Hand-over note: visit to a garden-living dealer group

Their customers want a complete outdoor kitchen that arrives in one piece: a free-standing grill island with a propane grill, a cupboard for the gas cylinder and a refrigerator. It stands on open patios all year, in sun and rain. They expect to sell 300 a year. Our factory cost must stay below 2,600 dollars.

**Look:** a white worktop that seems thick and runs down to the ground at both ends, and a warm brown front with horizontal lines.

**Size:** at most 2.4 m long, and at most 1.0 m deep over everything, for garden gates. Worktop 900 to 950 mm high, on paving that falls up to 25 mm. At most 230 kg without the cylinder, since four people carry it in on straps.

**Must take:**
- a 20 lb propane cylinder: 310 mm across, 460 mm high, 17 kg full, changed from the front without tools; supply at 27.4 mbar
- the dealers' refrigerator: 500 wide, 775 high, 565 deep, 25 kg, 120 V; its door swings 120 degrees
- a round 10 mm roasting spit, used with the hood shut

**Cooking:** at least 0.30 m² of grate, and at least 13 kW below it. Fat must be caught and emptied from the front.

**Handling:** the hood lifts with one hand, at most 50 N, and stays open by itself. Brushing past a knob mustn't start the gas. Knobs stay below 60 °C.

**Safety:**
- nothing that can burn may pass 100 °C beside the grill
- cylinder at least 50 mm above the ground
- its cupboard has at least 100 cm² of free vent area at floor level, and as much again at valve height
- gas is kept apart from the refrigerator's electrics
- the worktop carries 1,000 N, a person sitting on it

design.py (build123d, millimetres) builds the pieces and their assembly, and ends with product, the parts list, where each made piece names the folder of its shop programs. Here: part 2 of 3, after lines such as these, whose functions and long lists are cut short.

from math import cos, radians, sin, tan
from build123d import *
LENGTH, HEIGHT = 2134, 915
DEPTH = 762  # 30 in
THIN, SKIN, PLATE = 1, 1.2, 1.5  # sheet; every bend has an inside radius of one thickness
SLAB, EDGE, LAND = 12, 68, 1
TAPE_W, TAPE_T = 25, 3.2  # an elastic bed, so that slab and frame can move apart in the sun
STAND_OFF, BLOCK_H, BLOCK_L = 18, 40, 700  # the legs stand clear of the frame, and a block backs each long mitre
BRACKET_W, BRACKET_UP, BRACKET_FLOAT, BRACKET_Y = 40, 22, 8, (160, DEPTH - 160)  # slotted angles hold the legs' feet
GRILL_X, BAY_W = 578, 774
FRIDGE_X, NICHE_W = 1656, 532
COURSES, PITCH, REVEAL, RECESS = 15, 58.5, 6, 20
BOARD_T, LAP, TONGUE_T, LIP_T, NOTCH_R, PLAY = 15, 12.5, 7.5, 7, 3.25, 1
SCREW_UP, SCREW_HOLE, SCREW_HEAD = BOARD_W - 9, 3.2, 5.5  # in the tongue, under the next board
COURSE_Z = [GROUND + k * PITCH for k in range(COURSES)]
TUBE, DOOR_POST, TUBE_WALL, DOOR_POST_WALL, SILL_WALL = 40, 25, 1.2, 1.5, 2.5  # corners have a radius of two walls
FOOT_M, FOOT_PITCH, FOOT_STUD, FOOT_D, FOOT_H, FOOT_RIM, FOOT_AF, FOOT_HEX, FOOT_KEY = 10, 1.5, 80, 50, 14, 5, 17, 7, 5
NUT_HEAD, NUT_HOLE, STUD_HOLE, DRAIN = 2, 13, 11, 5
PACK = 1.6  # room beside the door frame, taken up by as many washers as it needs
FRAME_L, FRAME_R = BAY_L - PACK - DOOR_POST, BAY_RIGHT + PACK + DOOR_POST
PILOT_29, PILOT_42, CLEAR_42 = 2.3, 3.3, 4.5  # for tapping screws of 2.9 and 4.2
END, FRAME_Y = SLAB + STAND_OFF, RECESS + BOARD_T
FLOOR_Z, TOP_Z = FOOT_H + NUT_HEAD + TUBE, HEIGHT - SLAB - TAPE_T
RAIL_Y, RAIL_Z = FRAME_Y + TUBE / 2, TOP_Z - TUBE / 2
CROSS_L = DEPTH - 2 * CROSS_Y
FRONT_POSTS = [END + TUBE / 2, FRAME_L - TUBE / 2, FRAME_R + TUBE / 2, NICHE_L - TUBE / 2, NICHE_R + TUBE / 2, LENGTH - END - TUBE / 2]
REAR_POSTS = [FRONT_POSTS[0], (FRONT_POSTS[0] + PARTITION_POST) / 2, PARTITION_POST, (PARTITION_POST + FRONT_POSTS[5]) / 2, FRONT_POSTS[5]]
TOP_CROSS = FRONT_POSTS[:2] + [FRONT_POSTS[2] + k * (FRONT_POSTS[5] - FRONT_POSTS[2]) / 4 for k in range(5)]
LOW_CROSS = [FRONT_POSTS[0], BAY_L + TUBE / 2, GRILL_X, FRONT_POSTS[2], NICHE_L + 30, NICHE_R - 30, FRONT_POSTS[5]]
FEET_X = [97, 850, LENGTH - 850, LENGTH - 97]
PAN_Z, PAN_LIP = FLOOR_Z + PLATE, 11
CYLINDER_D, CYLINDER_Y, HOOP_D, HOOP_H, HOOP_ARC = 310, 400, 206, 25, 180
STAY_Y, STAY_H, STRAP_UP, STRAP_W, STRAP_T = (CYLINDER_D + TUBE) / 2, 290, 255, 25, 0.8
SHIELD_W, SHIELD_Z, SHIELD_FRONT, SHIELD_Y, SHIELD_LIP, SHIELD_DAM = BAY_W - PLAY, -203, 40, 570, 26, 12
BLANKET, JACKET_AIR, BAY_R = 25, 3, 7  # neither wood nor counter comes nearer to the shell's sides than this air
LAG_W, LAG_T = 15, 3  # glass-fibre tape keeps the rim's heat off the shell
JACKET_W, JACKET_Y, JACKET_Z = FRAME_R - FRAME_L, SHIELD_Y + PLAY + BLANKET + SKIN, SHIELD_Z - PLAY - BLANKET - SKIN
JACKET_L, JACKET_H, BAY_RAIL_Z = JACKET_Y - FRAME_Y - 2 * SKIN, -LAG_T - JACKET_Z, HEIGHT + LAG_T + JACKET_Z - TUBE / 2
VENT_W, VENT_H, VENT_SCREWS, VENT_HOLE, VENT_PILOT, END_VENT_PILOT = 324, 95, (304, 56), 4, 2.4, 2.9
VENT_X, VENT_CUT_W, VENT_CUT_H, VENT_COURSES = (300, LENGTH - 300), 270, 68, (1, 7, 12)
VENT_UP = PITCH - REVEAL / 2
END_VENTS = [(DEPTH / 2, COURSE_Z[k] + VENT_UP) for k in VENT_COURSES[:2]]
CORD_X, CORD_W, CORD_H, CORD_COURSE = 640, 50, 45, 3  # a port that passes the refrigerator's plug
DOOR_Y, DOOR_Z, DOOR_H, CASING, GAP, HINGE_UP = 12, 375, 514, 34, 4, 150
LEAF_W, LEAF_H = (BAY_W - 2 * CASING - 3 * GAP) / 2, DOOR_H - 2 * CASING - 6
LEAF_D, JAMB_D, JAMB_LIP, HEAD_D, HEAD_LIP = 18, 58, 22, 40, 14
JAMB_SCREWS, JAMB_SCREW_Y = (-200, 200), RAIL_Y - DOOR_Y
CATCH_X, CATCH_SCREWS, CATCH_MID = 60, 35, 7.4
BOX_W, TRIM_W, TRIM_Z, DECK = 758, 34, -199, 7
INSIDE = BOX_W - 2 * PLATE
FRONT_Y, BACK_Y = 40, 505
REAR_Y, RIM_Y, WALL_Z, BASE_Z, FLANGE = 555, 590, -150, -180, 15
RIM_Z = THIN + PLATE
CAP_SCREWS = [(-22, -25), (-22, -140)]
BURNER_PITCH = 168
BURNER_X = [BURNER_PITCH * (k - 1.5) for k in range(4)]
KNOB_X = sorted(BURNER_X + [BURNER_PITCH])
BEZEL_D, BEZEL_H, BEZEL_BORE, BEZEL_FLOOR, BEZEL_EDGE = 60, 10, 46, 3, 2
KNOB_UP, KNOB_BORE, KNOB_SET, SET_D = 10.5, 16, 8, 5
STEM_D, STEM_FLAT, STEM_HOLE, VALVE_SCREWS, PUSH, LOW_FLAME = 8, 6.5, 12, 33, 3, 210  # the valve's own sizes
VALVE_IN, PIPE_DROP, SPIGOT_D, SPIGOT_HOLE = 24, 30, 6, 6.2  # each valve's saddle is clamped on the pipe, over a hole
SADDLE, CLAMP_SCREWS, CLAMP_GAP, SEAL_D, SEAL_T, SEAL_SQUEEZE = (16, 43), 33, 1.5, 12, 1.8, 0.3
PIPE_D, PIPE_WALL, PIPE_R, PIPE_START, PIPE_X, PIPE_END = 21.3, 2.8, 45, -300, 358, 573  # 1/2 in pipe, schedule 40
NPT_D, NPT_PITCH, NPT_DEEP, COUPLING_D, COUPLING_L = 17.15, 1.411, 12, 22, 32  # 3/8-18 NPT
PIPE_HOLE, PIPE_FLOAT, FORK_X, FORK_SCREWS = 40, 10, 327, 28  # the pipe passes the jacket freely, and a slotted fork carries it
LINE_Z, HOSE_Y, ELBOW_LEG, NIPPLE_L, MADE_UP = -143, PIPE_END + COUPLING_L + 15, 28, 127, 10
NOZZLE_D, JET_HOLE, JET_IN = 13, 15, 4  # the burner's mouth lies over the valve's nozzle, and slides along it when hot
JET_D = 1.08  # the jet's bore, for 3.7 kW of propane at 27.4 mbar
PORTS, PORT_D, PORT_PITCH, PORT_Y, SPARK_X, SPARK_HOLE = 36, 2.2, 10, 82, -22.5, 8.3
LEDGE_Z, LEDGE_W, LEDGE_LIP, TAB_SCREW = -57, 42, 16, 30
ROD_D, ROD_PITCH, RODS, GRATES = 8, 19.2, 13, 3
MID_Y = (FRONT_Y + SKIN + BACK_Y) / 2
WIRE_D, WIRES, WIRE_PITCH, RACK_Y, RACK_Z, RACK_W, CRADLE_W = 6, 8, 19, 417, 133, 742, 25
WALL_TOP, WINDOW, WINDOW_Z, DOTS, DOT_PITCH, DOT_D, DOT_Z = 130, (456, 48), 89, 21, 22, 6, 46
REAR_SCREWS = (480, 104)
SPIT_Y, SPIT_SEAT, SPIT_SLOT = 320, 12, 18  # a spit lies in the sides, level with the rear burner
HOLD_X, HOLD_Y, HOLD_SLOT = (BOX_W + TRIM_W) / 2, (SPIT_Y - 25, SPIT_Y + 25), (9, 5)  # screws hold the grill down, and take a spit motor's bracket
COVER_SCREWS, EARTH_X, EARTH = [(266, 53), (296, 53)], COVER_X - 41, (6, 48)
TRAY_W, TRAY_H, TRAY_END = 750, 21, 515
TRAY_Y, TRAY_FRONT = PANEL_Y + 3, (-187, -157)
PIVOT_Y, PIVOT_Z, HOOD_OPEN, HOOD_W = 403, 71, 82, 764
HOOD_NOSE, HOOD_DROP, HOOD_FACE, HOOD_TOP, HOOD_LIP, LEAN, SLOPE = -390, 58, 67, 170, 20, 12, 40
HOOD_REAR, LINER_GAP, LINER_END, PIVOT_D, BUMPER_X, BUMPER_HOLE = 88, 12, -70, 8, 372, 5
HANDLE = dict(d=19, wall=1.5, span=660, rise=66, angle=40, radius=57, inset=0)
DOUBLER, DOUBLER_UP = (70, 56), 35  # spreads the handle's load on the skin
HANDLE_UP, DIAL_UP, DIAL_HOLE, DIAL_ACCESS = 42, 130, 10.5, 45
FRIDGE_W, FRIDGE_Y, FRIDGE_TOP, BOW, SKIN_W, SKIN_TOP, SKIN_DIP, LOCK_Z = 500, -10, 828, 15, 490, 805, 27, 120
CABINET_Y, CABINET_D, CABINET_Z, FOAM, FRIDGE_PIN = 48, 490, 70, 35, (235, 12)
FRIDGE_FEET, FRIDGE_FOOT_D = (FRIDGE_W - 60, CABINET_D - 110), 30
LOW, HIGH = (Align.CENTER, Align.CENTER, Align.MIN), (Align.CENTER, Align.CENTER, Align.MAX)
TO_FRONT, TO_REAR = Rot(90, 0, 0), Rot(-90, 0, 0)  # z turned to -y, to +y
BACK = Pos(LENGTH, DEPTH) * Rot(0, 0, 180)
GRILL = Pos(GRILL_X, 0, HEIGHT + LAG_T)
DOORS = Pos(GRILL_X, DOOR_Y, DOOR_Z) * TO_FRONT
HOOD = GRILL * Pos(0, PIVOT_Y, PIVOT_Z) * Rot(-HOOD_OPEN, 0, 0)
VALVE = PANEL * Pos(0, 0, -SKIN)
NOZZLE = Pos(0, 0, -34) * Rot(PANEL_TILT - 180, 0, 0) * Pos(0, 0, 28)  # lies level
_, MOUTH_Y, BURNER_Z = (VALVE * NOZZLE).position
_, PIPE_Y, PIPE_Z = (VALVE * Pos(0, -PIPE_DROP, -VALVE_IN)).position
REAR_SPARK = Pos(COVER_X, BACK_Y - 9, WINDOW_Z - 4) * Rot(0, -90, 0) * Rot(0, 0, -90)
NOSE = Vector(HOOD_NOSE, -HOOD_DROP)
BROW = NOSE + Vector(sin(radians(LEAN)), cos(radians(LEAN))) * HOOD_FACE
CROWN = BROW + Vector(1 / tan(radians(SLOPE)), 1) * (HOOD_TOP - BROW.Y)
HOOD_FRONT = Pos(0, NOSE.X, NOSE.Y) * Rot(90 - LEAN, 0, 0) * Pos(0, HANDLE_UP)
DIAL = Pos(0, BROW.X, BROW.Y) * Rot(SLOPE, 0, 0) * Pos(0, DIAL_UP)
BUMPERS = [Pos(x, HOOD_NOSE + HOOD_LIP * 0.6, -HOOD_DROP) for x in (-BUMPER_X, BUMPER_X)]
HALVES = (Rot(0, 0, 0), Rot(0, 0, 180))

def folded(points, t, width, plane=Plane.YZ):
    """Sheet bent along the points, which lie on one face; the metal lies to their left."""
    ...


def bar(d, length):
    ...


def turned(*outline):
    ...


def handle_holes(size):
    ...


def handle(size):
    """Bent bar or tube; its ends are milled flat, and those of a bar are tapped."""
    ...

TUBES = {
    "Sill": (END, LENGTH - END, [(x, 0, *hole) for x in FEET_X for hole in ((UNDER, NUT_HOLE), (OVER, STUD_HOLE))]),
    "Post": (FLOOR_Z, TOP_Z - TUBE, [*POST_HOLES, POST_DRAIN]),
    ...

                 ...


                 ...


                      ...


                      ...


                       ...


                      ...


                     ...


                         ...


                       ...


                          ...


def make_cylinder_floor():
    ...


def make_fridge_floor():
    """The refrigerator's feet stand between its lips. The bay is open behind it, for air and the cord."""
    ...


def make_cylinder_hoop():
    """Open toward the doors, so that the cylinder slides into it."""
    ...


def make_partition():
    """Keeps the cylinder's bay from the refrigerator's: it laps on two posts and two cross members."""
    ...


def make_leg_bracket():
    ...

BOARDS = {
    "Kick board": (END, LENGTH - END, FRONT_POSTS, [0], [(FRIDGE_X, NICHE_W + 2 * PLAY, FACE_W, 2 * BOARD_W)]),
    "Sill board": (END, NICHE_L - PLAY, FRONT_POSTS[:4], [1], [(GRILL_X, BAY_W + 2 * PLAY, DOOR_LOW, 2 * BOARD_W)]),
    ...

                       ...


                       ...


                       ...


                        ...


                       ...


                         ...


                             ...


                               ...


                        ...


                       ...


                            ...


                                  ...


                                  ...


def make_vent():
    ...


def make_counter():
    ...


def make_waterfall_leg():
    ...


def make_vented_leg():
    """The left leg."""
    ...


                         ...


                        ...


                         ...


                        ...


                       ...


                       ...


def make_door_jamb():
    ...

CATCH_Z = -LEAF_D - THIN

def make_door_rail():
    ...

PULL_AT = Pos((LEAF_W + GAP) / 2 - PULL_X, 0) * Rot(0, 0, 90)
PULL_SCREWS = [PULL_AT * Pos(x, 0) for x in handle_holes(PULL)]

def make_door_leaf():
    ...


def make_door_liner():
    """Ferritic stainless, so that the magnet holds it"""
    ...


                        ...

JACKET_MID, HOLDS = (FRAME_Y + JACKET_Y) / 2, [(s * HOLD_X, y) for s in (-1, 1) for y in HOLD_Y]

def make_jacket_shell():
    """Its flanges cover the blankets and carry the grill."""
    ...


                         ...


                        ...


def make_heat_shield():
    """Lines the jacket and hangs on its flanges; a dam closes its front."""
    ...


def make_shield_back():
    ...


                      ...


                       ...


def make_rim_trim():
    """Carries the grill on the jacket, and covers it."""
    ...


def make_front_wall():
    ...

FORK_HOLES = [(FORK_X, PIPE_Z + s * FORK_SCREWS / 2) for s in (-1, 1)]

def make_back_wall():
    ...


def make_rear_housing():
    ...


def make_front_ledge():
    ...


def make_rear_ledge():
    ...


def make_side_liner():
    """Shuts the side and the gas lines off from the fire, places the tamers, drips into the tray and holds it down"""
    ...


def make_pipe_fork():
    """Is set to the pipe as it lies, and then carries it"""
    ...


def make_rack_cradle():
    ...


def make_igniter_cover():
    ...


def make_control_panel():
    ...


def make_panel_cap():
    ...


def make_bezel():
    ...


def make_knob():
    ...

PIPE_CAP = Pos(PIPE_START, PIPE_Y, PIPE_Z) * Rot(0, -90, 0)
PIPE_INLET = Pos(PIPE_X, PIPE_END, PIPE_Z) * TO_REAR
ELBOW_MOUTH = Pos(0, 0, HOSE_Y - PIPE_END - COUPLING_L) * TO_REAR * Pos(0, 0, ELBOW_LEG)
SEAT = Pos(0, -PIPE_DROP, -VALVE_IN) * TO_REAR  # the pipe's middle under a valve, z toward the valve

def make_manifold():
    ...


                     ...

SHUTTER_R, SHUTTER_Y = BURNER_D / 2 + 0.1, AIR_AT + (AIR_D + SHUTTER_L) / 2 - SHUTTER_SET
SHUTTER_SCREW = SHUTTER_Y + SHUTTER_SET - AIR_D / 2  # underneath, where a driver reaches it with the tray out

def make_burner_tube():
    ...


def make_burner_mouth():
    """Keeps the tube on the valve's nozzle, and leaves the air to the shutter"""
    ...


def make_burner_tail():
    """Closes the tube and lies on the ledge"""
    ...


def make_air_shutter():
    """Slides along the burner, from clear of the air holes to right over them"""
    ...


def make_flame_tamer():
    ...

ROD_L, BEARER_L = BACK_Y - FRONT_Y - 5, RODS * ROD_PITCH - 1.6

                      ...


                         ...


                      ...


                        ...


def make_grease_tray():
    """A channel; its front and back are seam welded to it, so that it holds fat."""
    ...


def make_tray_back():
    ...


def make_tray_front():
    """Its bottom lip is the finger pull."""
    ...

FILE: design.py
def make_hood_skin():
    with BuildPart() as skin:
        add(folded([(HOOD_REAR, HOOD_TOP - FLANGE), (HOOD_REAR, HOOD_TOP), CROWN, BROW, NOSE, NOSE + (HOOD_LIP, 0)], SKIN, HOOD_W))
        with Locations(*[HOOD_FRONT * Pos(x, 0) for x in handle_holes(HANDLE)]):
            Hole(DRAIN / 2, 2 * SKIN)  # vents the welded handle
        with Locations(DIAL):
            Hole(DIAL_HOLE / 2, 2 * SKIN)
        with Locations(*BUMPERS):
            Hole(BUMPER_HOLE / 2, 2 * SKIN)
    return skin.part


def make_hood_liner():
    along, inward = (CROWN - BROW).normalized(), (CROWN - BROW).normalized().rotate(Axis.Z, -90)
    start, knee = BROW + along * 12, CROWN + (LINER_GAP * tan(radians(SLOPE / 2)), -LINER_GAP)
    with BuildPart() as liner:
        add(folded([(LINER_END, HOOD_TOP - PLATE), (LINER_END, knee.Y), knee, start + inward * LINER_GAP, start + inward * PLATE], THIN, HOOD_W))
        with Locations(DIAL):
            Hole(DIAL_ACCESS / 2, 2 * LINER_GAP)
    return liner.part


HEEL_DROP = PIVOT_Z - RIM_Z  # open, the heel stands on the rim
HEEL_END = (HOOD_TOP + HEEL_DROP * cos(radians(HOOD_OPEN))) / sin(radians(HOOD_OPEN))


def make_hood_end():
    heel = [Vector(y, -HEEL_DROP).rotate(Axis.Z, HOOD_OPEN) for y in (HEEL_END - 50, HEEL_END)]
    spit = Vector(SPIT_Y - PIVOT_Y, WINDOW_Z - PIVOT_Z)
    with BuildPart() as end:
        with BuildSketch(Plane.YZ):
            Polygon(NOSE, (HOOD_DROP, -HOOD_DROP), (HOOD_DROP, 0), *heel, CROWN, BROW, align=None)
            fillet(vertices().group_by(Axis.Y)[0].sort_by(Axis.X)[-1], HOOD_DROP - 2)
            fillet(vertices().filter_by_position(Axis.X, HOOD_NOSE - 1, LINER_END), 2 * SKIN)
            Circle(PIVOT_D / 2 + 0.15, mode=Mode.SUBTRACT)
            SlotArc(Edge.make_three_point_arc(*[spit.rotate(Axis.Z, angle) for angle in (0, HOOD_OPEN / 2, HOOD_OPEN)]), SPIT_SLOT, mode=Mode.SUBTRACT)  # passes over the spit
        extrude(amount=PLATE / 2, both=True)
    return end.part


def make_hood_handle(): return handle(HANDLE)


def make_handle_doubler():
    with BuildPart() as doubler:
        with BuildSketch():
            with Locations((0, DOUBLER_UP - HANDLE_UP)):
                RectangleRounded(*DOUBLER, 5)
            Circle(DRAIN / 2, mode=Mode.SUBTRACT)
        extrude(amount=-PLATE)
    return doubler.part


# ---- Bought parts
def hexagon(across, height):
    with BuildPart() as prism:
        with BuildSketch():
            RegularPolygon(across / 2, 6, major_radius=False)
        extrude(amount=height)
    return prism.part


def pan_screw(d, length, head, high, point=0.5):
    with BuildPart() as screw:
        add(turned((0, -length), (d / 2 - min(point, 0.4 * d), -length), (d / 2, point - length), (d / 2, 0), (head / 2, 0), (head / 2, 0.5 * high), (0.32 * head, high), (0, high)))
        with Locations((0, 0, high)), PolarLocations(0, 2, angular_range=180):
            Box(0.5 * head, 0.12 * head, high, mode=Mode.SUBTRACT)
    return screw.part


def tapping_screw(d, length): return pan_screw(d, length, 1.9 * d, 0.83 * d, 0.8 * d)


def nut(d, across, height):
    with BuildPart() as body:
        add(hexagon(across, height))
        Hole(d / 2)
    return body.part


def make_board_screw(): return turned((0, -16), (1.45, -13.5), (1.45, -1.3), (SCREW_HEAD / 2, 0), (0, 0))
def make_vent_screw(): return tapping_screw(3.5, 13)
def make_sheet_screw(): return tapping_screw(4.2, 9.5)
def make_rim_screw(): return tapping_screw(4.2, 13)
def make_small_screw(): return tapping_screw(2.9, 9.5)
def make_shutter_screw(): return tapping_screw(2.9, 6.5)
def make_valve_screw(): return pan_screw(4, 8, 8, 3.1)
def make_handle_screw(): return pan_screw(5, 8, 9.5, 3.7)
def make_set_screw(): return turned((0, -16), (1.9, -16), (2.5, -15.4), (2.5, 0), (1.4, 0), (1.4, -3), (0, -3))
def make_electrode_nut(): return nut(8, 13, 4)
def make_dial_nut(): return nut(10, 16, 5)
def make_foot_nut(): return nut(FOOT_M, 16, 8.4)
def make_pivot_nut(): return nut(6, 10, 5.2)
def make_washer(): return turned((3.2, 0), (6, 0), (6, PACK), (3.2, PACK))
def make_pivot_washer(): return turned((4.2, 0), (8, 0), (8, 1.6), (4.2, 1.6))
def make_pivot_bolt(): return turned((0, -11), (3, -11), (3, 0), (PIVOT_D / 2, 0), (PIVOT_D / 2, 6), (6.5, 6), (6.5, 11.5), (2.2, 11.5), (2.2, 8.2), (0, 8.2))
def make_rivet_nut(): return turned((5, -20), (6.45, -20), (6.45, 0), (9.5, 0), (9.5, NUT_HEAD), (5.5, NUT_HEAD), (5.5, -10), (5, -10))
def make_hood_bumper(): return turned((0, -6), (4, -6), (5, 0), (2.5, 0), (2.5, SKIN), (3.2, SKIN), (1.5, 5), (0, 5))
def make_thermometer(): return turned((0, -50), (2, -50), (2, -10), (5, -10), (5, 0), (30, 0), (30, 8), (27, 12), (26, 10), (0, 10))
def make_inlet_coupling(): return turned((6.25, 0), (COUPLING_D / 2, 0), (COUPLING_D / 2, COUPLING_L), (NPT_D / 2, COUPLING_L), (NPT_D / 2, COUPLING_L - NPT_DEEP), (6.25, COUPLING_L - NPT_DEEP))


def make_foot_stud():
    with BuildPart() as stud:
        with Locations((0, 0, 3 - FOOT_H)):  # moulded into the base to 3 mm above the floor
            Cylinder(FOOT_M / 2, FOOT_STUD + FOOT_H - 3, align=(Align.CENTER, Align.CENTER, Align.MIN))
        chamfer(stud.edges().sort_by(Axis.Z)[-1], FOOT_PITCH * 0.6)
        with Locations((0, 0, FOOT_STUD - FOOT_KEY)):  # a key turns it from inside the island
            add(hexagon(FOOT_KEY, FOOT_KEY), mode=Mode.SUBTRACT)
    return stud.part


def make_foot_base():
    with BuildPart() as base:
        with Locations((0, 0, -FOOT_H)):
            Cylinder(FOOT_D / 2, FOOT_RIM, align=(Align.CENTER, Align.CENTER, Align.MIN))
            fillet(base.edges().sort_by(Axis.Z)[-1], FOOT_RIM * 0.4)
            chamfer(base.edges().sort_by(Axis.Z)[0], 0.6)
            with Locations((0, 0, FOOT_RIM)):
                Cone(FOOT_D * 0.36, FOOT_AF * 0.58, 2, align=(Align.CENTER, Align.CENTER, Align.MIN))
        with BuildSketch():
            RegularPolygon(FOOT_AF / 2, 6, major_radius=False)
        extrude(amount=-FOOT_HEX)
        with Locations((0, 0, 3 - FOOT_H)):
            Cylinder(FOOT_M / 2, FOOT_H, align=(Align.CENTER, Align.CENTER, Align.MIN), mode=Mode.SUBTRACT)
    return base.part


def strip(width, length, thickness):
    with BuildPart() as tape:
        Box(width, length, thickness, align=LOW)
    return tape.part


def make_bonding_tape(): return strip(TAPE_W, CROSS_L, TAPE_T)

def make_heat_tape():
    with BuildPart() as tape:
        with Locations((0, (SHIELD_FRONT + SHIELD_Y) / 2)):
            add(strip(LAG_W, SHIELD_Y - SHIELD_FRONT, LAG_T))
        with Locations(*[(0, y) for y in HOLD_Y]):
            Hole(CLEAR_42 / 2)
    return tape.part


BLANKET_W, BLANKET_H = JACKET_W - 2 * (SKIN + BLANKET), JACKET_H - 2 * SKIN


def make_floor_blanket(): return strip(BLANKET_W, JACKET_L - BLANKET, BLANKET)


def make_side_blanket():
    with BuildPart() as blanket:
        add(strip(BLANKET, JACKET_L, BLANKET_H))
        fillet(edges().filter_by(Axis.Y), 3)
    return blanket.part


def make_back_blanket():
    with BuildPart() as blanket:
        add(strip(BLANKET_W, BLANKET, BLANKET_H))
        with Locations(Pos(PIPE_X, 0, PIPE_Z - JACKET_Z - SKIN) * TO_REAR):
            Hole(PIPE_HOLE / 2)
    return blanket.part


def make_cylinder_strap():
    with BuildPart() as strap:
        for t, mode in ((STRAP_T, Mode.ADD), (0, Mode.SUBTRACT)):
            with BuildSketch():
                Circle(CYLINDER_D / 2 + t)
                with Locations((0, STAY_Y + TUBE / 2 - 2 * TUBE_WALL)), GridLocations(TUBE - 4 * TUBE_WALL, 0, 2, 1):  # the stay's corners
                    Circle(2 * TUBE_WALL + t)
                make_hull()
            extrude(amount=STRAP_W / 2, both=True, mode=mode)
        with Locations((0, -CYLINDER_D / 2 - STRAP_T / 2 - 6)):  # its latch
            Box(70, 12, STRAP_W - 4)
        with Locations(Pos(0, STAY_Y + TUBE / 2) * TO_FRONT):
            Cylinder(CLEAR_42 / 2, 4 * STRAP_T, mode=Mode.SUBTRACT)
    return strap.part

def hinge_leaf(side, knuckles):
    """Half a hinge 75 long, its pin along y."""
    with BuildPart() as leaf:
        with Locations((side * (GAP - SKIN) / 2, 0, 0)):
            Box(SKIN, 75, LEAF_D + 2, align=HIGH)
        Cylinder(3.2, 75, rotation=(90, 0, 0), mode=Mode.SUBTRACT)
        with Locations(*[(0, 15 * k) for k in knuckles]):
            Cylinder(3, 14.8, rotation=(90, 0, 0))
            with Locations((side * (GAP - SKIN) / 2, 0, 0)):
                Box(SKIN, 14.8, 5, align=HIGH)
        Cylinder(1.5 + 0.05 * (side > 0), 74.8, rotation=(90, 0, 0), mode=Mode.SUBTRACT if side > 0 else Mode.ADD)
    return leaf.part


def make_fixed_hinge_leaf(): return hinge_leaf(-1, (-2, 0, 2))
def make_moving_hinge_leaf(): return hinge_leaf(1, (-1, 1))


def make_magnetic_catch():
    with BuildPart() as catch:
        with Locations((0, CATCH_MID)):
            Box(46, 13.2, 3, align=LOW)
            Box(24, 13.2, 13, align=LOW)
        with BuildSketch(), Locations((0, CATCH_MID)), GridLocations(CATCH_SCREWS, 0, 2, 1):
            SlotOverall(6, 3.5, rotation=90)  # to set the poles on the door
        extrude(amount=3, mode=Mode.SUBTRACT)
        with Locations((0, 1, 7.5)):
            Box(20, 2, 9)  # the poles
    return catch.part


def saddle_pad(d):
    with BuildPart() as pad:
        add(bar(PIPE_D + 2 * (SEAL_T - SEAL_SQUEEZE), 2 * d))
        Cylinder(d / 2, PIPE_D, align=LOW, mode=Mode.INTERSECT)
    return pad.part


def make_valve_seal():
    """Drawn as thick as it is sold, into the pipe."""
    with BuildPart() as seal:
        add(saddle_pad(SEAL_D))
        add(bar(PIPE_D - 2 * SEAL_SQUEEZE, 2 * SEAL_D), mode=Mode.SUBTRACT)
        Hole(SPIGOT_D / 2)
    return seal.part


def make_valve_clamp():
    with BuildPart() as clamp:
        Box(*SADDLE, PLATE, align=HIGH)
        add(bar(PIPE_D + 2 * PLATE, SADDLE[0]))
        add(bar(PIPE_D, SADDLE[0]), mode=Mode.SUBTRACT)
        split(bisect_by=Plane.XY, keep=Keep.BOTTOM)
        with GridLocations(0, CLAMP_SCREWS, 1, 2):
            Hole(CLEAR_42 / 2)
    return clamp.part


def make_valve_body():
    with BuildPart() as body:
        with BuildSketch():
            SlotOverall(VALVE_SCREWS + 10, 10)
            with GridLocations(VALVE_SCREWS, 0, 2, 1):
                Circle(2, mode=Mode.SUBTRACT)
        extrude(amount=-4)
        Cylinder(12, 40, align=HIGH)
        with Locations((0, 16, -22)):
            Box(14, 12, 32)  # piezo igniter
        with Locations(NOZZLE):
            Cylinder(NOZZLE_D / 2, 26, align=HIGH)
            CounterBoreHole(2, 4, 7, 28)
        with Locations(SEAT):  # the inlet: a saddle, with a spigot in the recess for its seal
            with Locations((0, 0, CLAMP_GAP)):
                Box(*SADDLE, PIPE_D / 2 + 2, align=LOW)
                with GridLocations(0, CLAMP_SCREWS, 1, 2):
                    Cylinder(2, 8, align=LOW, mode=Mode.SUBTRACT)
            Cylinder(SEAL_D / 2 + 1, PIPE_DROP - 8, align=LOW)
            add([bar(PIPE_D, 2 * SADDLE[0]), saddle_pad(SEAL_D + 1.4)], mode=Mode.SUBTRACT)
            with Locations((0, 0, PIPE_D / 2 - PIPE_WALL - 1)):
                Cylinder(SPIGOT_D / 2, 10, align=LOW)
            Cylinder(2, PIPE_DROP, align=LOW, mode=Mode.SUBTRACT)
        with Locations((0, 0, -4)):
            Cylinder(6.05, 28, align=HIGH, mode=Mode.SUBTRACT)  # the plug's seat
        Cylinder(2, 35, align=HIGH, mode=Mode.SUBTRACT)
        Hole(STEM_D / 2 + 0.1, 5)
    return body.part


def make_valve_plug():
    with BuildPart() as plug:
        with Locations((0, 0, -4)):
            Cylinder(6, 28, align=HIGH)
            Hole(STEM_D / 2 + 0.05, 4 + PUSH)
        with Locations((0, 0, 2 - VALVE_IN)):
            Cylinder(2, 12, align=HIGH, mode=Mode.SUBTRACT)
        with Locations(Pos(0, 0, -VALVE_IN) * Rot(0, -90, 0)):  # its port meets the inlet after a quarter turn
            Cylinder(1.9, 7, align=LOW, mode=Mode.SUBTRACT)
    return plug.part


STEM_OUT = SKIN + KNOB_UP + KNOB_BORE - 1


def make_valve_stem():
    with BuildPart() as stem:
        with Locations((0, 0, -8)):
            Cylinder(STEM_D / 2 - 0.02, STEM_OUT + 8, align=LOW)
        with Locations((0, -STEM_FLAT, STEM_OUT)):
            Box(STEM_D, STEM_D, 14, align=HIGH, mode=Mode.SUBTRACT)
    return stem.part


def make_gas_jet():
    with BuildPart() as jet:
        add(turned((0, -6), (4, -6), (4, 0), (4.5, 0), (4.5, 4.5), (3, 6.5), (0, 6.5)))
        add(hexagon(10, 4.5))
        add(turned((0, -6), (2, -6), (2, 3.5), (JET_D / 2, 5), (JET_D / 2, 6.5), (0, 6.5)), mode=Mode.SUBTRACT)
    return jet.part


def flare_fitting(thread, deep, across, tail):
    with BuildPart() as fitting:
        add(hexagon(across, tail))
        Cylinder(thread / 2, deep, align=HIGH)
        Hole(thread / 4)
    return fitting.part


def make_line_union(): return flare_fitting(8, 6, 12, 14)


def make_inlet_elbow():
    with BuildPart() as elbow:
        add(hexagon(22, ELBOW_MOUTH.position.Z + 11))
        Cylinder(NPT_D / 2, MADE_UP, align=HIGH)
        Cylinder(5, 2 * (ELBOW_MOUTH.position.Z + 6), mode=Mode.SUBTRACT)
        with Locations(ELBOW_MOUTH):
            Cylinder(10, ELBOW_LEG - 7, align=HIGH)
            CounterBoreHole(4.5, NPT_D / 2, NPT_DEEP, ELBOW_LEG)
    return elbow.part


def make_drop_pipe(): return turned((6.25, -MADE_UP), (NPT_D / 2, -MADE_UP), (NPT_D / 2, NIPPLE_L - MADE_UP), (6.25, NIPPLE_L - MADE_UP))


def make_flare_adapter():
    with BuildPart() as adapter:
        add(hexagon(22, 18))
        add(turned((0, 18), (7.9, 18), (7.9, 30), (4.5, 33), (0, 33)))
        with Locations(Rot(180, 0, 0)):
            CounterBoreHole(3.5, NPT_D / 2, NPT_DEEP)
    return adapter.part


def make_electrode():
    with BuildPart() as electrode:
        add(turned((0, -34), (1.2, -34), (1.2, -25), (2.5, -25), (2.5, -10), (4, -10), (4, 0), (2.5, 0), (2.5, 30), (0.75, 30), (0.75, 42), (0, 42)))
        add(hexagon(12, 4))
        with Locations((-3, 0, 41)):
            Cylinder(0.7, 6, rotation=(0, 90, 0))
    return electrode.part


REAR_INLET = (WINDOW[0] / 2 + 34, BACK_Y + SKIN + 18, WINDOW_Z - 6)


def make_rear_burner_case():
    with BuildPart() as case:
        with Locations(Pos(0, BACK_Y + SKIN, WINDOW_Z) * TO_REAR):
            Box(REAR_SCREWS[0] + 16, WINDOW[1] + 14, 36, align=LOW)
            Box(WINDOW[0] - 4, WINDOW[1] - 4, 33, align=LOW, mode=Mode.SUBTRACT)
        with Locations(Pos(REAR_INLET) * Rot(0, 90, 0)):
            Cylinder(7, 16, align=HIGH)
            Hole(2.5, 40)
        with Locations(Pos(0, BACK_Y + SKIN, REAR_SCREWS[1]) * TO_FRONT), GridLocations(REAR_SCREWS[0], 0, 2, 1):
            Hole(2, 10)
    return case.part


def make_rear_burner_tiles():
    with BuildPart() as tiles:
        with Locations(Pos(0, BACK_Y + SKIN, WINDOW_Z) * TO_REAR):
            Box(WINDOW[0] - 4, WINDOW[1] - 4, 12, align=LOW)
            with GridLocations(WINDOW[0] / 4, 0, 3, 1):
                Box(2, WINDOW[1], 3, mode=Mode.SUBTRACT)
    return tiles.part


CYLINDER_OUTLET = Pos(0, -30, 425) * TO_FRONT


def make_gas_cylinder():
    """20 lb, with a 1-5/16 in Acme outlet."""
    with BuildPart() as bottle:
        with Locations((0, 0, 15)):
            Cylinder(CYLINDER_D / 2, 355, align=LOW)
        fillet(edges().filter_by(GeomType.CIRCLE), 95)
        add(turned((97, 0), (100, 0), (100, 40), (97, 40)))
        add(turned((92, 350), (95, 350), (95, 457), (92, 457)))
        with Locations((0, -95, 385)):
            Box(130, 80, 80, align=LOW, mode=Mode.SUBTRACT)
        add(turned((0, 360), (17, 360), (17, 443), (28, 443), (28, 453), (0, 453)))
        with Locations(CYLINDER_OUTLET):
            Cylinder(16.65, 40)
    return bottle.part


def make_regulator():
    with BuildPart() as regulator:
        add(turned((16.65, 4), (24, 4), (24, 36), (8, 36), (8, 125), (0, 125), (0, 20), (16.65, 20)))
        with Locations(Pos(0, 0, 84) * TO_FRONT):
            Cylinder(32, 26)
    return regulator.part


FRIDGE_HINGE = (FRIDGE_PIN[0], FRIDGE_Y + FRIDGE_PIN[1])
CABINET_H = FRIDGE_TOP - CABINET_Z
SHELF_Z, SHELF_Y, SHELF_D = (330, 560), CABINET_Y + 250, 350


def make_fridge_cabinet():
    with BuildPart() as cabinet:
        with Locations((0, CABINET_Y + CABINET_D / 2, CABINET_Z)):
            Box(FRIDGE_W, CABINET_D, CABINET_H, align=LOW)
            with Locations((0, -FOAM, FOAM)):
                Box(FRIDGE_W - 2 * FOAM, CABINET_D, CABINET_H - 2 * FOAM, align=LOW, mode=Mode.SUBTRACT)
            with Locations((0, CABINET_D / 2 - 90, 0)):  # the compressor's room
                Box(FRIDGE_W, 180, 220, align=LOW)
            with Locations((0, CABINET_D / 2 - 70, 5)):
                Box(FRIDGE_W - 2 * FOAM, 140, 180, align=LOW, mode=Mode.SUBTRACT)
                Cylinder(60, 140, align=LOW)
                with Locations((0, 60)):
                    Box(60, 20, 60, align=LOW)  # its terminals
            with GridLocations(*FRIDGE_FEET, 2, 2):
                Cylinder(FRIDGE_FOOT_D / 2, CABINET_Z - PAN_Z, align=HIGH)
        with Locations(*[(x, SHELF_Y, z) for x in row(2, FRIDGE_W - 2 * FOAM) for z in SHELF_Z]):  # ribs under the shelves
            Box(20, SHELF_D, 8, align=HIGH)
        for z, way in ((CABINET_Z, LOW), (FRIDGE_TOP + 2, HIGH)):  # hinge plates and pins
            with Locations((*FRIDGE_HINGE, z)):
                Cylinder(3, 20, align=way)
                with Locations((0, 30)):
                    Box(20, 76, 3, align=way)
    return cabinet.part


def bowed(width, ahead):
    """The door's plan, with its front moved ahead."""
    with BuildSketch() as plan:
        with BuildLine():
            ThreePointArc((-FRIDGE_W / 2, FRIDGE_Y - ahead), (0, FRIDGE_Y - BOW - ahead), (FRIDGE_W / 2, FRIDGE_Y - ahead))
            Polyline((FRIDGE_W / 2, FRIDGE_Y - ahead), (FRIDGE_W / 2, CABINET_Y - 6), (-FRIDGE_W / 2, CABINET_Y - 6), (-FRIDGE_W / 2, FRIDGE_Y - ahead))
        make_face()
        Rectangle(width, FRIDGE_W, mode=Mode.INTERSECT)
    return plan.sketch


def scoop(top):
    with BuildSketch() as lens:
        with BuildLine():
            ThreePointArc((-SKIN_W / 2, SKIN_TOP), (0, SKIN_TOP - SKIN_DIP), (SKIN_W / 2, SKIN_TOP))
            Polyline((SKIN_W / 2, SKIN_TOP), (SKIN_W / 2, top), (-SKIN_W / 2, top), (-SKIN_W / 2, SKIN_TOP))
        make_face()
    return lens.sketch


def make_fridge_door():
    with BuildPart() as door:
        with BuildSketch(Plane.XY.offset(CABINET_Z + 3)):
            add(bowed(FRIDGE_W, 0))
        extrude(amount=CABINET_H - 5)
        with Locations(FRIDGE_HINGE):
            Hole(3.1)
        with BuildSketch(Plane.XZ.offset(-FRIDGE_Y - 4)):  # the grip in its cap
            add(scoop(SKIN_TOP + 12))
        extrude(amount=2 * BOW, mode=Mode.SUBTRACT)
        with BuildSketch(Plane.XZ.offset(-CABINET_Y)), Locations((0, CABINET_Z + CABINET_H / 2)):  # magnetic gasket
            Rectangle(FRIDGE_W - 50, CABINET_H - 20)
            offset(amount=-18, mode=Mode.SUBTRACT)
        extrude(amount=6)
    return door.part


def make_fridge_skin():
    with BuildPart() as skin:
        with BuildSketch(Plane.XY.offset(CABINET_Z + 6)):
            add(bowed(SKIN_W, THIN))
            add(bowed(FRIDGE_W, 0), mode=Mode.SUBTRACT)
        extrude(amount=SKIN_TOP - CABINET_Z - 6)
        with BuildSketch(Plane.XZ):
            add(scoop(FRIDGE_TOP))
        extrude(amount=3 * BOW, mode=Mode.SUBTRACT)
    return skin.part


def make_fridge_lock():
    with BuildPart() as lock:
        add(turned((0, 0), (10, 0), (8.5, 3), (6, 3), (6, 2), (0, 2)))
        with Locations((0, 0, 2)):
            Box(8, 2, 3, mode=Mode.SUBTRACT)
    return lock.part


def make_fridge_shelf():
    return strip(FRIDGE_W - 2 * FOAM - 3, SHELF_D, 5)


def make_cord_grip():
    return turned((4, 0), (9, 0), (9, 14), (6, 30), (4, 30))


def make_fridge_plug():
    """NEMA 5-15P"""
    with BuildPart() as plug:
        Box(26, 26, 27, align=LOW)
        with Locations((0, 13, 18.7)), GridLocations(12.7, 0, 2, 1):
            Box(1.5, 35, 6.35)
        with Locations((0, 13, 6.8)):
            Cylinder(2.4, 41, rotation=(90, 0, 0))
    return plug.part


# ---- Where the copies stand
SIDES = (Pos(), BACK)
UPRIGHT, ACROSS = Rot(0, -90, 0), Rot(0, 0, 90)
FEET = [side * Pos(x, RAIL_Y, FOOT_H) for side in SIDES for x in FEET_X]
LAID = {name: [SIDES[name.startswith("Rear")] * Pos(0, FRAME_Y, COURSE_Z[k]) * TO_FRONT for k in size[3]] for name, size in BOARDS.items()}
BOARD_SCREWS = [(name, k, place * Pos(x, SCREW_UP, TONGUE_T)) for name, size in BOARDS.items() for k, place in zip(size[3], LAID[name]) for x in size[2]]
TAPES = [*[Pos(x, DEPTH / 2, TOP_Z) for x in TOP_CROSS], *[Pos(GRILL_X, y, TOP_Z) * ACROSS for y in (JACKET_Y + TUBE / 2, DEPTH - RAIL_Y)]]
RIGHT_END = Plane.YZ.offset(LENGTH).location
BRACKETS = [side * Pos(SLAB, y, FLOOR_Z) for side in SIDES for y in BRACKET_Y]
JACKET = GRILL * Pos(0, JACKET_MID, JACKET_Z + SKIN)
VENTS = [BACK * Pos(x, RECESS, COURSE_Z[k] + VENT_UP) * TO_FRONT for k in VENT_COURSES for x in VENT_X] + [BACK * RIGHT_END * Pos(y, z) for y, z in END_VENTS]
JAMBS = [DOORS * half * Rot(0, 0, 90) * Pos(0, -BAY_W / 2) for half in HALVES]
LEAVES = [DOORS * half * Pos(-(LEAF_W + GAP) / 2, 0) for half in HALVES]
HINGES = [leaf * Pos(-(LEAF_W + GAP) / 2, y, 3) for leaf in LEAVES for y in (-HINGE_UP, HINGE_UP)]
CATCHES = [DOORS * Pos(x, DOOR_H / 2 - CASING, CATCH_Z) * Rot(90, 0, 0) * Rot(0, 0, 180) for x in (-CATCH_X, CATCH_X)]
PIVOTS = [GRILL * Pos(s * BOX_W / 2, PIVOT_Y, PIVOT_Z) * Rot(0, 90 * s, 0) for s in (-1, 1)]
BURNERS = [GRILL * Pos(x, 0, BURNER_Z) for x in BURNER_X]
VALVES = [GRILL * VALVE * Pos(x, 0) for x in KNOB_X]
ELBOW = GRILL * PIPE_INLET * Pos(0, 0, COUPLING_L)
DROP = ELBOW * ELBOW_MOUTH  # rigid pipe brings the hose's nut down into the cupboard, away from the heat
FLARE = DROP * Pos(0, 0, NIPPLE_L - 2 * MADE_UP)
REAR_VALVE = KNOB_X.index(BURNER_PITCH)
MAIN_VALVES = [valve for k, valve in enumerate(VALVES) if k != REAR_VALVE]
SPARKS = [burner * Pos(SPARK_X, FRONT_Y + SKIN) * TO_REAR * Rot(0, 0, 180) for burner in BURNERS] + [GRILL * REAR_SPARK]
GRATE_AT = [GRILL * Pos((k - (GRATES - 1) / 2) * RODS * ROD_PITCH, MID_Y, DECK - ROD_D / 2) for k in range(GRATES)]
RACK = GRILL * Pos(0, RACK_Y, RACK_Z)
CYLINDER = Pos(GRILL_X, CYLINDER_Y, PAN_Z)
FRIDGE = Pos(FRIDGE_X, 0, 0)
CORD = FRIDGE * Pos(0, CABINET_Y + CABINET_D, CABINET_Z + 30) * TO_REAR
PORT = Pos(LENGTH - CORD_X, DEPTH - FRAME_Y, COURSE_Z[CORD_COURSE] + LAP + 6)
PLUG = Pos(LENGTH - CORD_X, DEPTH + 120, 0)
DOOR_OPEN, FRIDGE_OPEN = (177.8, 174.1), 120  # the refrigerator's hinge has a stop of its own


def row(count, pitch):
    return [(k - (count - 1) / 2) * pitch for k in range(count)]


def copies(piece, places):
    return [place * piece for place in places]


def names(piece, *numbers):
    """Copies by their numbers: one number counts from 1, two give the first and the last."""
    return [f"{piece}-{k}" for k in range(numbers[0] if numbers[1:] else 1, numbers[-1] + 1)]


def join(how, some, others):
    return [[a, b, how] for a in some for b in others]


def pairs(how, some, others):
    return [[a, b, how] for a, b in zip(some, others)]


def put(some, way, travel):
    return {"put": some, "from": list(way), "travel": travel}


def out(place):
    return Plane(place).z_dir


def spot(place, x=0, y=0, z=0):
    return list((place * Pos(x, y, z)).position)


def made(material, finish, *pieces):
    return {name: {"folder": name.lower().replace(" ", "_"), "material": material, "finish": finish} for name in pieces}


def bought(name, material="stainless steel 304", finish="stainless steel", **more):
    return {"bought": name, "material": material, "finish": finish, **more}

def thread(male, d, pitch, place, start, end):
    return {"male": male, "d": d, "pitch": pitch, "from": spot(place, z=start), "to": spot(place, z=end)}


if __name__ == "__main__":
    assembly = Compound(children=[
        *copies(make_sill(), [side * Pos(0, RAIL_Y, FLOOR_Z - TUBE / 2) for side in SIDES]),  # Sill
        *copies(make_post(), [Pos(x, RAIL_Y) * UPRIGHT for x in FRONT_POSTS] + [BACK * Pos(x, RAIL_Y) * UPRIGHT for x in REAR_POSTS]),  # Post
        *copies(make_door_post(), [Pos(GRILL_X + x, RAIL_Y) * UPRIGHT for x in row(2, JACKET_W - DOOR_POST)]),  # Door post
        BACK * Pos(0, RAIL_Y, RAIL_Z) * make_rear_rail(),  # Rear rail-1
        Pos(0, RAIL_Y, RAIL_Z) * make_short_rail(),  # Short rail-1
        Pos(0, RAIL_Y, RAIL_Z) * make_long_rail(),  # Long rail-1
        *copies(make_bay_rail(), [Pos(0, RAIL_Y, BAY_RAIL_Z), Pos(0, JACKET_Y + TUBE / 2, RAIL_Z)]),  # Bay rail
        *copies(make_cross_member(), [Pos(x, 0, FLOOR_Z - TUBE / 2) * ACROSS for x in LOW_CROSS[1:-1]] + [Pos(x, 0, RAIL_Z) * ACROSS for x in TOP_CROSS]),  # Cross member
        *copies(make_end_member(), [side * Pos(LOW_CROSS[0], 0, FLOOR_Z - TUBE / 2) * ACROSS for side in SIDES]),  # End member
        Pos(0, 0, FLOOR_Z) * make_cylinder_floor(),  # Cylinder floor-1
        Pos(FRIDGE_X, CABINET_Y + CABINET_D / 2, FLOOR_Z) * make_fridge_floor(),  # Fridge floor-1
        CYLINDER * make_cylinder_hoop(),  # Cylinder hoop-1

        Pos(GRILL_X, CYLINDER_Y + STAY_Y) * UPRIGHT * make_cylinder_stay(),  # Cylinder stay-1
        Pos(FRAME_R + TUBE, 0) * make_partition(),  # Partition-1
        GRILL * make_jacket_shell(),  # Jacket shell-1
        GRILL * make_jacket_front(),  # Jacket front-1
        GRILL * make_jacket_back(),  # Jacket back-1
        *copies(make_rivet_nut(), [foot * Pos(0, 0, NUT_HEAD) * Rot(180, 0, 0) for foot in FEET]),  # Rivet nut
        *copies(make_foot_stud(), FEET),  # Foot stud
        *copies(make_foot_base(), FEET),  # Foot base
        *copies(make_foot_nut(), [foot * Pos(0, 0, FLOOR_Z - FOOT_H) for foot in FEET]),  # Foot nut
        *copies(make_kick_board(), LAID["Kick board"]),  # Kick board
        *copies(make_sill_board(), LAID["Sill board"]),  # Sill board
        *copies(make_head_board(), LAID["Head board"]),  # Head board
        *copies(make_grill_board(), LAID["Grill board"]),  # Grill board
        *copies(make_left_board(), LAID["Left board"]),  # Left board
        *copies(make_middle_board(), LAID["Middle board"]),  # Middle board
        *copies(make_upper_left_board(), LAID["Upper left board"]),  # Upper left board
        *copies(make_upper_middle_board(), LAID["Upper middle board"]),  # Upper middle board
        *copies(make_right_board(), LAID["Right board"]),  # Right board
        *copies(make_rear_board(), LAID["Rear board"]),  # Rear board
        *copies(make_rear_cord_board(), LAID["Rear cord board"]),  # Rear cord board
        *copies(make_rear_lower_vent_board(), LAID["Rear lower vent board"]),  # Rear lower vent board
        *copies(make_rear_upper_vent_board(), LAID["Rear upper vent board"]),  # Rear upper vent board
        *copies(make_board_screw(), [place for *_, place in BOARD_SCREWS]),  # Board screw
        *copies(make_vent(), VENTS),  # Vent
        *copies(make_vent_screw(), [vent * Pos(0, 0, THIN) * corner for vent in VENTS for corner in GridLocations(*VENT_SCREWS, 2, 2)]),  # Vent screw
        *copies(make_bonding_tape(), TAPES),  # Bonding tape
        Pos(0, 0, HEIGHT) * make_counter(),  # Counter-1
        BACK * RIGHT_END * make_vented_leg(),  # Vented leg-1
        RIGHT_END * make_waterfall_leg(),  # Waterfall leg-1
        *copies(make_corner_block(), [side * Pos(1.5 * SLAB, DEPTH / 2, HEIGHT - SLAB - BLOCK_H) for side in SIDES]),  # Corner block
        *copies(make_leg_bracket(), BRACKETS),  # Leg bracket
        *copies(make_sheet_screw(), [bracket * Pos(PLATE, 0, BRACKET_UP) * Rot(0, 90, 0) for bracket in BRACKETS]),  # Bracket screw
        *copies(make_sheet_screw(), [bracket * Pos(STAND_OFF + TUBE / 2, 0, PLATE) for bracket in BRACKETS]),  # Bracket screw
        *copies(make_left_return(), [side * TO_FRONT for side in SIDES]),  # Left return
        *copies(make_right_return(), [side * TO_FRONT for side in SIDES]),  # Right return
        TO_FRONT * make_short_apron(),  # Short apron-1
        TO_FRONT * make_long_apron(),  # Long apron-1
        BACK * TO_FRONT * make_rear_apron(),  # Rear apron-1
        *copies(make_door_jamb(), JAMBS),  # Door jamb
        *copies(make_door_rail(), [DOORS * half * Pos(0, -DOOR_H / 2) for half in HALVES]),  # Door rail
        *copies(make_sheet_screw(), [jamb * Pos(x, SKIN, -JAMB_SCREW_Y) * TO_REAR for jamb in JAMBS for x in JAMB_SCREWS]),  # Jamb screw
        *copies(make_washer(), [jamb * Pos(x, -PACK, -JAMB_SCREW_Y) * TO_REAR for jamb in JAMBS for x in JAMB_SCREWS]),  # Packing washer
        *copies(make_door_leaf(), LEAVES),  # Door leaf
        *copies(make_door_liner(), [leaf * Pos(0, 0, CATCH_Z) for leaf in LEAVES]),  # Door liner
        *copies(make_door_handle(), [leaf * PULL_AT for leaf in LEAVES]),  # Door handle
        *copies(make_handle_screw(), [leaf * hole * Pos(0, 0, -SKIN) * Rot(180, 0, 0) for leaf in LEAVES for hole in PULL_SCREWS]),  # Handle screw
        *copies(make_fixed_hinge_leaf(), HINGES),  # Fixed hinge leaf
        *copies(make_moving_hinge_leaf(), HINGES),  # Moving hinge leaf
        *copies(make_magnetic_catch(), CATCHES),  # Magnetic catch
        *copies(make_small_screw(), [catch * Pos(x, CATCH_MID, 3) for catch in CATCHES for x in row(2, CATCH_SCREWS)]),  # Catch screw
        *copies(make_side_blanket(), [JACKET * Pos(x, 0) for x in row(2, BLANKET_W + BLANKET)]),  # Side blanket
        JACKET * Pos(0, (JACKET_L - BLANKET) / 2) * make_back_blanket(),  # Back blanket-1
        JACKET * Pos(0, -BLANKET / 2) * make_floor_blanket(),  # Floor blanket-1
        *copies(make_heat_tape(), [GRILL * Pos(x, 0, -LAG_T) for x in row(2, 2 * HOLD_X)]),  # Heat tape
        GRILL * make_heat_shield(),  # Heat shield-1
        GRILL * make_shield_back(),  # Shield back-1
        GRILL * make_left_side(),  # Left side-1
        GRILL * make_right_side(),  # Right side-1
        *copies(make_rim_trim(), [GRILL * Pos(x, 0) for x in row(2, BOX_W + TRIM_W)]),  # Rim trim
        *copies(make_rim_screw(), [GRILL * Pos(x, y, RIM_Z) for x, y in HOLDS]),  # Rim screw
        GRILL * make_front_wall(),  # Front wall-1
        GRILL * make_back_wall(),  # Back wall-1
        GRILL * make_rear_housing(),  # Rear housing-1
        GRILL * Pos(0, FRONT_Y + SKIN) * make_front_ledge(),  # Front ledge-1
        GRILL * Pos(0, BACK_Y) * Rot(0, 0, 180) * make_rear_ledge(),  # Rear ledge-1
        *copies(make_side_liner(), [GRILL * Pos(0, MID_Y) * half for half in HALVES]),  # Side liner
        *copies(make_rack_cradle(), [GRILL * Pos(x, RACK_Y) for x in row(2, INSIDE - CRADLE_W)]),  # Rack cradle
        GRILL * make_rear_burner_case(),  # Rear burner case-1
        GRILL * make_rear_burner_tiles(),  # Rear burner tiles-1
        GRILL * make_igniter_cover(),  # Igniter cover-1
        *copies(make_electrode(), SPARKS),  # Electrode
        *copies(make_electrode_nut(), [spark * Pos(0, 0, -SKIN - 4) for spark in SPARKS]),  # Electrode nut
        *copies(make_burner_tube(), BURNERS),  # Burner tube
        *copies(make_burner_mouth(), BURNERS),  # Burner mouth
        *copies(make_burner_tail(), BURNERS),  # Burner tail
        *copies(make_air_shutter(), [burner * Pos(0, SHUTTER_Y) for burner in BURNERS]),  # Air shutter
        *copies(make_shutter_screw(), [burner * Pos(0, SHUTTER_SCREW, -SHUTTER_R - THIN) * Rot(180, 0, 0) for burner in BURNERS]),  # Shutter screw
        *copies(make_sheet_screw(), [GRILL * Pos(x, BACK_Y - TAB_SCREW, LEDGE_Z + SKIN) for x in BURNER_X]),  # Sheet screw
        *copies(make_sheet_screw(), [GRILL * Pos(x, BACK_Y - SKIN, z) * TO_FRONT for x, z in COVER_SCREWS]),  # Sheet screw
        *copies(make_sheet_screw(), [GRILL * Pos(s * (BOX_W / 2 + PLATE), y, z) * Rot(0, 90 * s, 0) for s in (-1, 1) for y, z in CAP_SCREWS]),  # Sheet screw
        *copies(make_sheet_screw(), [GRILL * Pos(x, BACK_Y + SKIN + PLATE, z) * TO_REAR for x, z in FORK_HOLES]),  # Sheet screw
        GRILL * make_pipe_fork(),  # Pipe fork-1
        GRILL * make_control_panel(),  # Control panel-1
        *copies(make_panel_cap(), [GRILL * Pos(x, 0) for x in row(2, BOX_W + PLATE)]),  # Panel cap
        GRILL * make_manifold(),  # Manifold-1
        GRILL * PIPE_CAP * make_pipe_cap(),  # Pipe cap-1
        GRILL * PIPE_INLET * make_inlet_coupling(),  # Inlet coupling-1
        ELBOW * make_inlet_elbow(),  # Inlet elbow-1
        DROP * make_drop_pipe(),  # Drop pipe-1
        FLARE * make_flare_adapter(),  # Flare adapter-1
        *copies(make_valve_body(), VALVES),  # Valve body
        *copies(make_valve_plug(), VALVES),  # Valve plug
        *copies(make_valve_stem(), VALVES),  # Valve stem
        *copies(make_valve_seal(), [valve * SEAT for valve in VALVES]),  # Valve seal
        *copies(make_valve_clamp(), [valve * SEAT for valve in VALVES]),  # Valve clamp
        *copies(make_valve_screw(), [valve * SEAT * Pos(0, y, -PLATE) * Rot(180, 0, 0) for valve in VALVES for y in row(2, CLAMP_SCREWS)]),  # Clamp screw
        *copies(make_gas_jet(), [valve * NOZZLE for valve in MAIN_VALVES]),  # Gas jet
        VALVES[REAR_VALVE] * NOZZLE * make_line_union(),  # Line union-1
        *copies(make_bezel(), [valve * Pos(0, 0, SKIN) for valve in VALVES]),  # Bezel
        *copies(make_valve_screw(), [valve * Pos(x, 0, SKIN + BEZEL_FLOOR) for valve in VALVES for x in row(2, VALVE_SCREWS)]),  # Valve screw
        *copies(make_valve_screw(), [GRILL * Pos(x, BACK_Y, REAR_SCREWS[1]) * TO_FRONT for x in row(2, REAR_SCREWS[0])]),  # Rear burner screw
        *copies(make_knob(), [valve * Pos(0, 0, SKIN + KNOB_UP) for valve in VALVES]),  # Knob
        *copies(make_set_screw(), [valve * Pos(0, STEM_D / 2 - STEM_FLAT - 16, SKIN + KNOB_UP + KNOB_SET) * TO_FRONT for valve in VALVES]),  # Set screw
        *copies(make_flame_tamer(), [GRILL * Pos(x, MID_Y, LEDGE_Z) for x in BURNER_X]),  # Flame tamer
        *copies(make_grate_rod(), [grate * Pos(x, 0) * ACROSS for grate in GRATE_AT for x in row(RODS, ROD_PITCH)]),  # Grate rod
        *copies(make_grate_bearer(), [grate * Pos(0, y, -ROD_D) for grate in GRATE_AT for y in row(2, ROD_L - 14)]),  # Grate bearer
        *copies(make_rack_wire(), [RACK * Pos(0, y) for y in row(WIRES, WIRE_PITCH)]),  # Rack wire
        *copies(make_rack_bearer(), [RACK * Pos(x, 0, -WIRE_D) * ACROSS for x in row(3, RACK_W / 2 - WIRE_D)]),  # Rack bearer
        GRILL * Pos(0, (TRAY_Y + TRAY_END) / 2, BASE_Z + PLATE) * make_grease_tray(),  # Grease tray-1
        GRILL * make_tray_front(),  # Tray front-1
        GRILL * Pos(0, TRAY_END, BASE_Z + PLATE) * make_tray_back(),  # Tray back-1
        HOOD * make_hood_skin(),  # Hood skin-1
        HOOD * make_hood_liner(),  # Hood liner-1
        *copies(make_hood_end(), [HOOD * Pos(x, 0) for x in row(2, HOOD_W + PLATE)]),  # Hood end
        HOOD * HOOD_FRONT * make_hood_handle(),  # Hood handle-1
        *copies(make_handle_doubler(), [HOOD * HOOD_FRONT * Pos(x, 0, -SKIN) for x in handle_holes(HANDLE)]),  # Handle doubler
        HOOD * DIAL * make_thermometer(),  # Thermometer-1
        HOOD * DIAL * Pos(0, 0, -SKIN - 5) * make_dial_nut(),  # Dial nut-1
        *copies(make_hood_bumper(), [HOOD * bumper for bumper in BUMPERS]),  # Hood bumper
        *copies(make_pivot_bolt(), PIVOTS),  # Pivot bolt
        *copies(make_pivot_washer(), PIVOTS),  # Pivot washer
        *copies(make_pivot_nut(), [pivot * Pos(0, 0, -PLATE - PACK - 5.2) for pivot in PIVOTS]),  # Pivot nut
        *copies(make_washer(), [pivot * Pos(0, 0, -PLATE - PACK) for pivot in PIVOTS]),  # Nut washer
        CYLINDER * make_gas_cylinder(),  # Gas cylinder-1

        CYLINDER * CYLINDER_OUTLET * make_regulator(),  # Regulator-1
        CYLINDER * Pos(0, 0, STRAP_UP) * make_cylinder_strap(),  # Cylinder strap-1
        CYLINDER * Pos(0, STAY_Y + TUBE / 2 + STRAP_T, STRAP_UP) * TO_REAR * make_sheet_screw(),  # Strap screw-1
        FRIDGE * make_fridge_cabinet(),  # Fridge cabinet-1
        *copies(make_fridge_shelf(), [FRIDGE * Pos(0, SHELF_Y, z) for z in SHELF_Z]),  # Fridge shelf
        FRIDGE * make_fridge_door(),  # Fridge door-1
        FRIDGE * make_fridge_skin(),  # Fridge skin-1
        FRIDGE * Pos(0, FRIDGE_Y - BOW - THIN, LOCK_Z) * TO_FRONT * make_fridge_lock(),  # Fridge lock-1
        CORD * make_cord_grip(),  # Cord grip-1
        PLUG * make_fridge_plug(),  # Fridge plug-1
    ])

    UP, DOWN, LEFT, RIGHT, AHEAD, BEHIND = (0, 0, 1), (0, 0, -1), (-1, 0, 0), (1, 0, 0), (0, -1, 0), (0, 1, 0)
    HERE, FIVE, STEM = Pos(), range(1, 6), out(VALVE)
    STEEL, BRASS = "stainless steel 304", dict(material="brass", finish="brass")
    VALVE_NAME, HINGE_NAME = "grill gas valve with piezo igniter, push to turn, stem 8, saddle for 1/2 in pipe, 5 kW", "weld-on butt hinge 75 x 40 x 1.2, stainless"
    REAR_NAME, FRIDGE_NAME = "infrared rear burner with jet and venturi, propane 3.5 kW", "outdoor compact refrigerator with lock, thermostat and earthed cord, 120 V 90 W"
    FOOT_NAME = "levelling foot, fixed base M10 x 80, hexagon socket 5 in the stud, base 50, 150 kg"
    BLANKET_NAME, FIBRE = "ceramic fibre blanket 25 mm, 128 kg/m3, for 1200 C, cut to", dict(material="ceramic fibre felt", finish="white fabric")
    firebox, walls, ledges = ["Left side-1", "Right side-1"], ["Front wall-1", "Back wall-1"], ["Front ledge-1", "Rear ledge-1"]
    front_posts, rear_posts, door_posts = names("Post", 6), names("Post", 7, 11), names("Door post", 2)
    low_cross, top_cross = ["End member-1", *names("Cross member", 5), "End member-2"], names("Cross member", 6, 12)
    tapes, legs = names("Bonding tape", len(TAPES)), ["Vented leg-1", "Waterfall leg-1"]
    liners, blankets = names("Side liner", 2), [*names("Side blanket", 2), "Back blanket-1", "Floor blanket-1"]

    grates = [(names("Grate bearer", 2 * k + 1, 2 * k + 2), names("Grate rod", RODS * k + 1, RODS * (k + 1))) for k in range(GRATES)]
    leaves = [[f"Door leaf-{k}", f"Door liner-{k}", f"Door handle-{k}", *names("Handle screw", 2 * k - 1, 2 * k), *names("Moving hinge leaf", 2 * k - 1, 2 * k)] for k in (1, 2)]
    fridge_door = ["Fridge door-1", "Fridge skin-1", "Fridge lock-1"]

    def course(k, side, way):
        some = [name for name in BOARDS if name.startswith("Rear") == side and k in BOARDS[name][3]]
        return [put([f"{name}-{[*BOARDS[name][3]].index(k) + 1}" for name in some], way, 40),
                put([f"Board screw-{n}" for n, (name, at, _) in enumerate(BOARD_SCREWS, 1) if name in some and at == k], way, 30)]

    def cable(d, finish, *through):
        return {"d": d, "finish": finish, "through": [["island", point, list(way)] for point, way in through]}

    def by_the_side(dx):
        return [(spot(GRILL, PIPE_X + dx, y, LINE_Z), BEHIND) for y in (FRONT_Y - 5, BACK_Y + 20)]

    product = {
        "name": "Outdoor grill island",
        "yearly": 300,
        "pieces": {
            **made("mild steel S235", "dark grey paint", *TUBES, "Cylinder floor", "Fridge floor", "Cylinder hoop", "Partition", "Jacket shell", "Jacket front", "Jacket back"),

            **made("cedar", "#553a2d paint", *BOARDS),
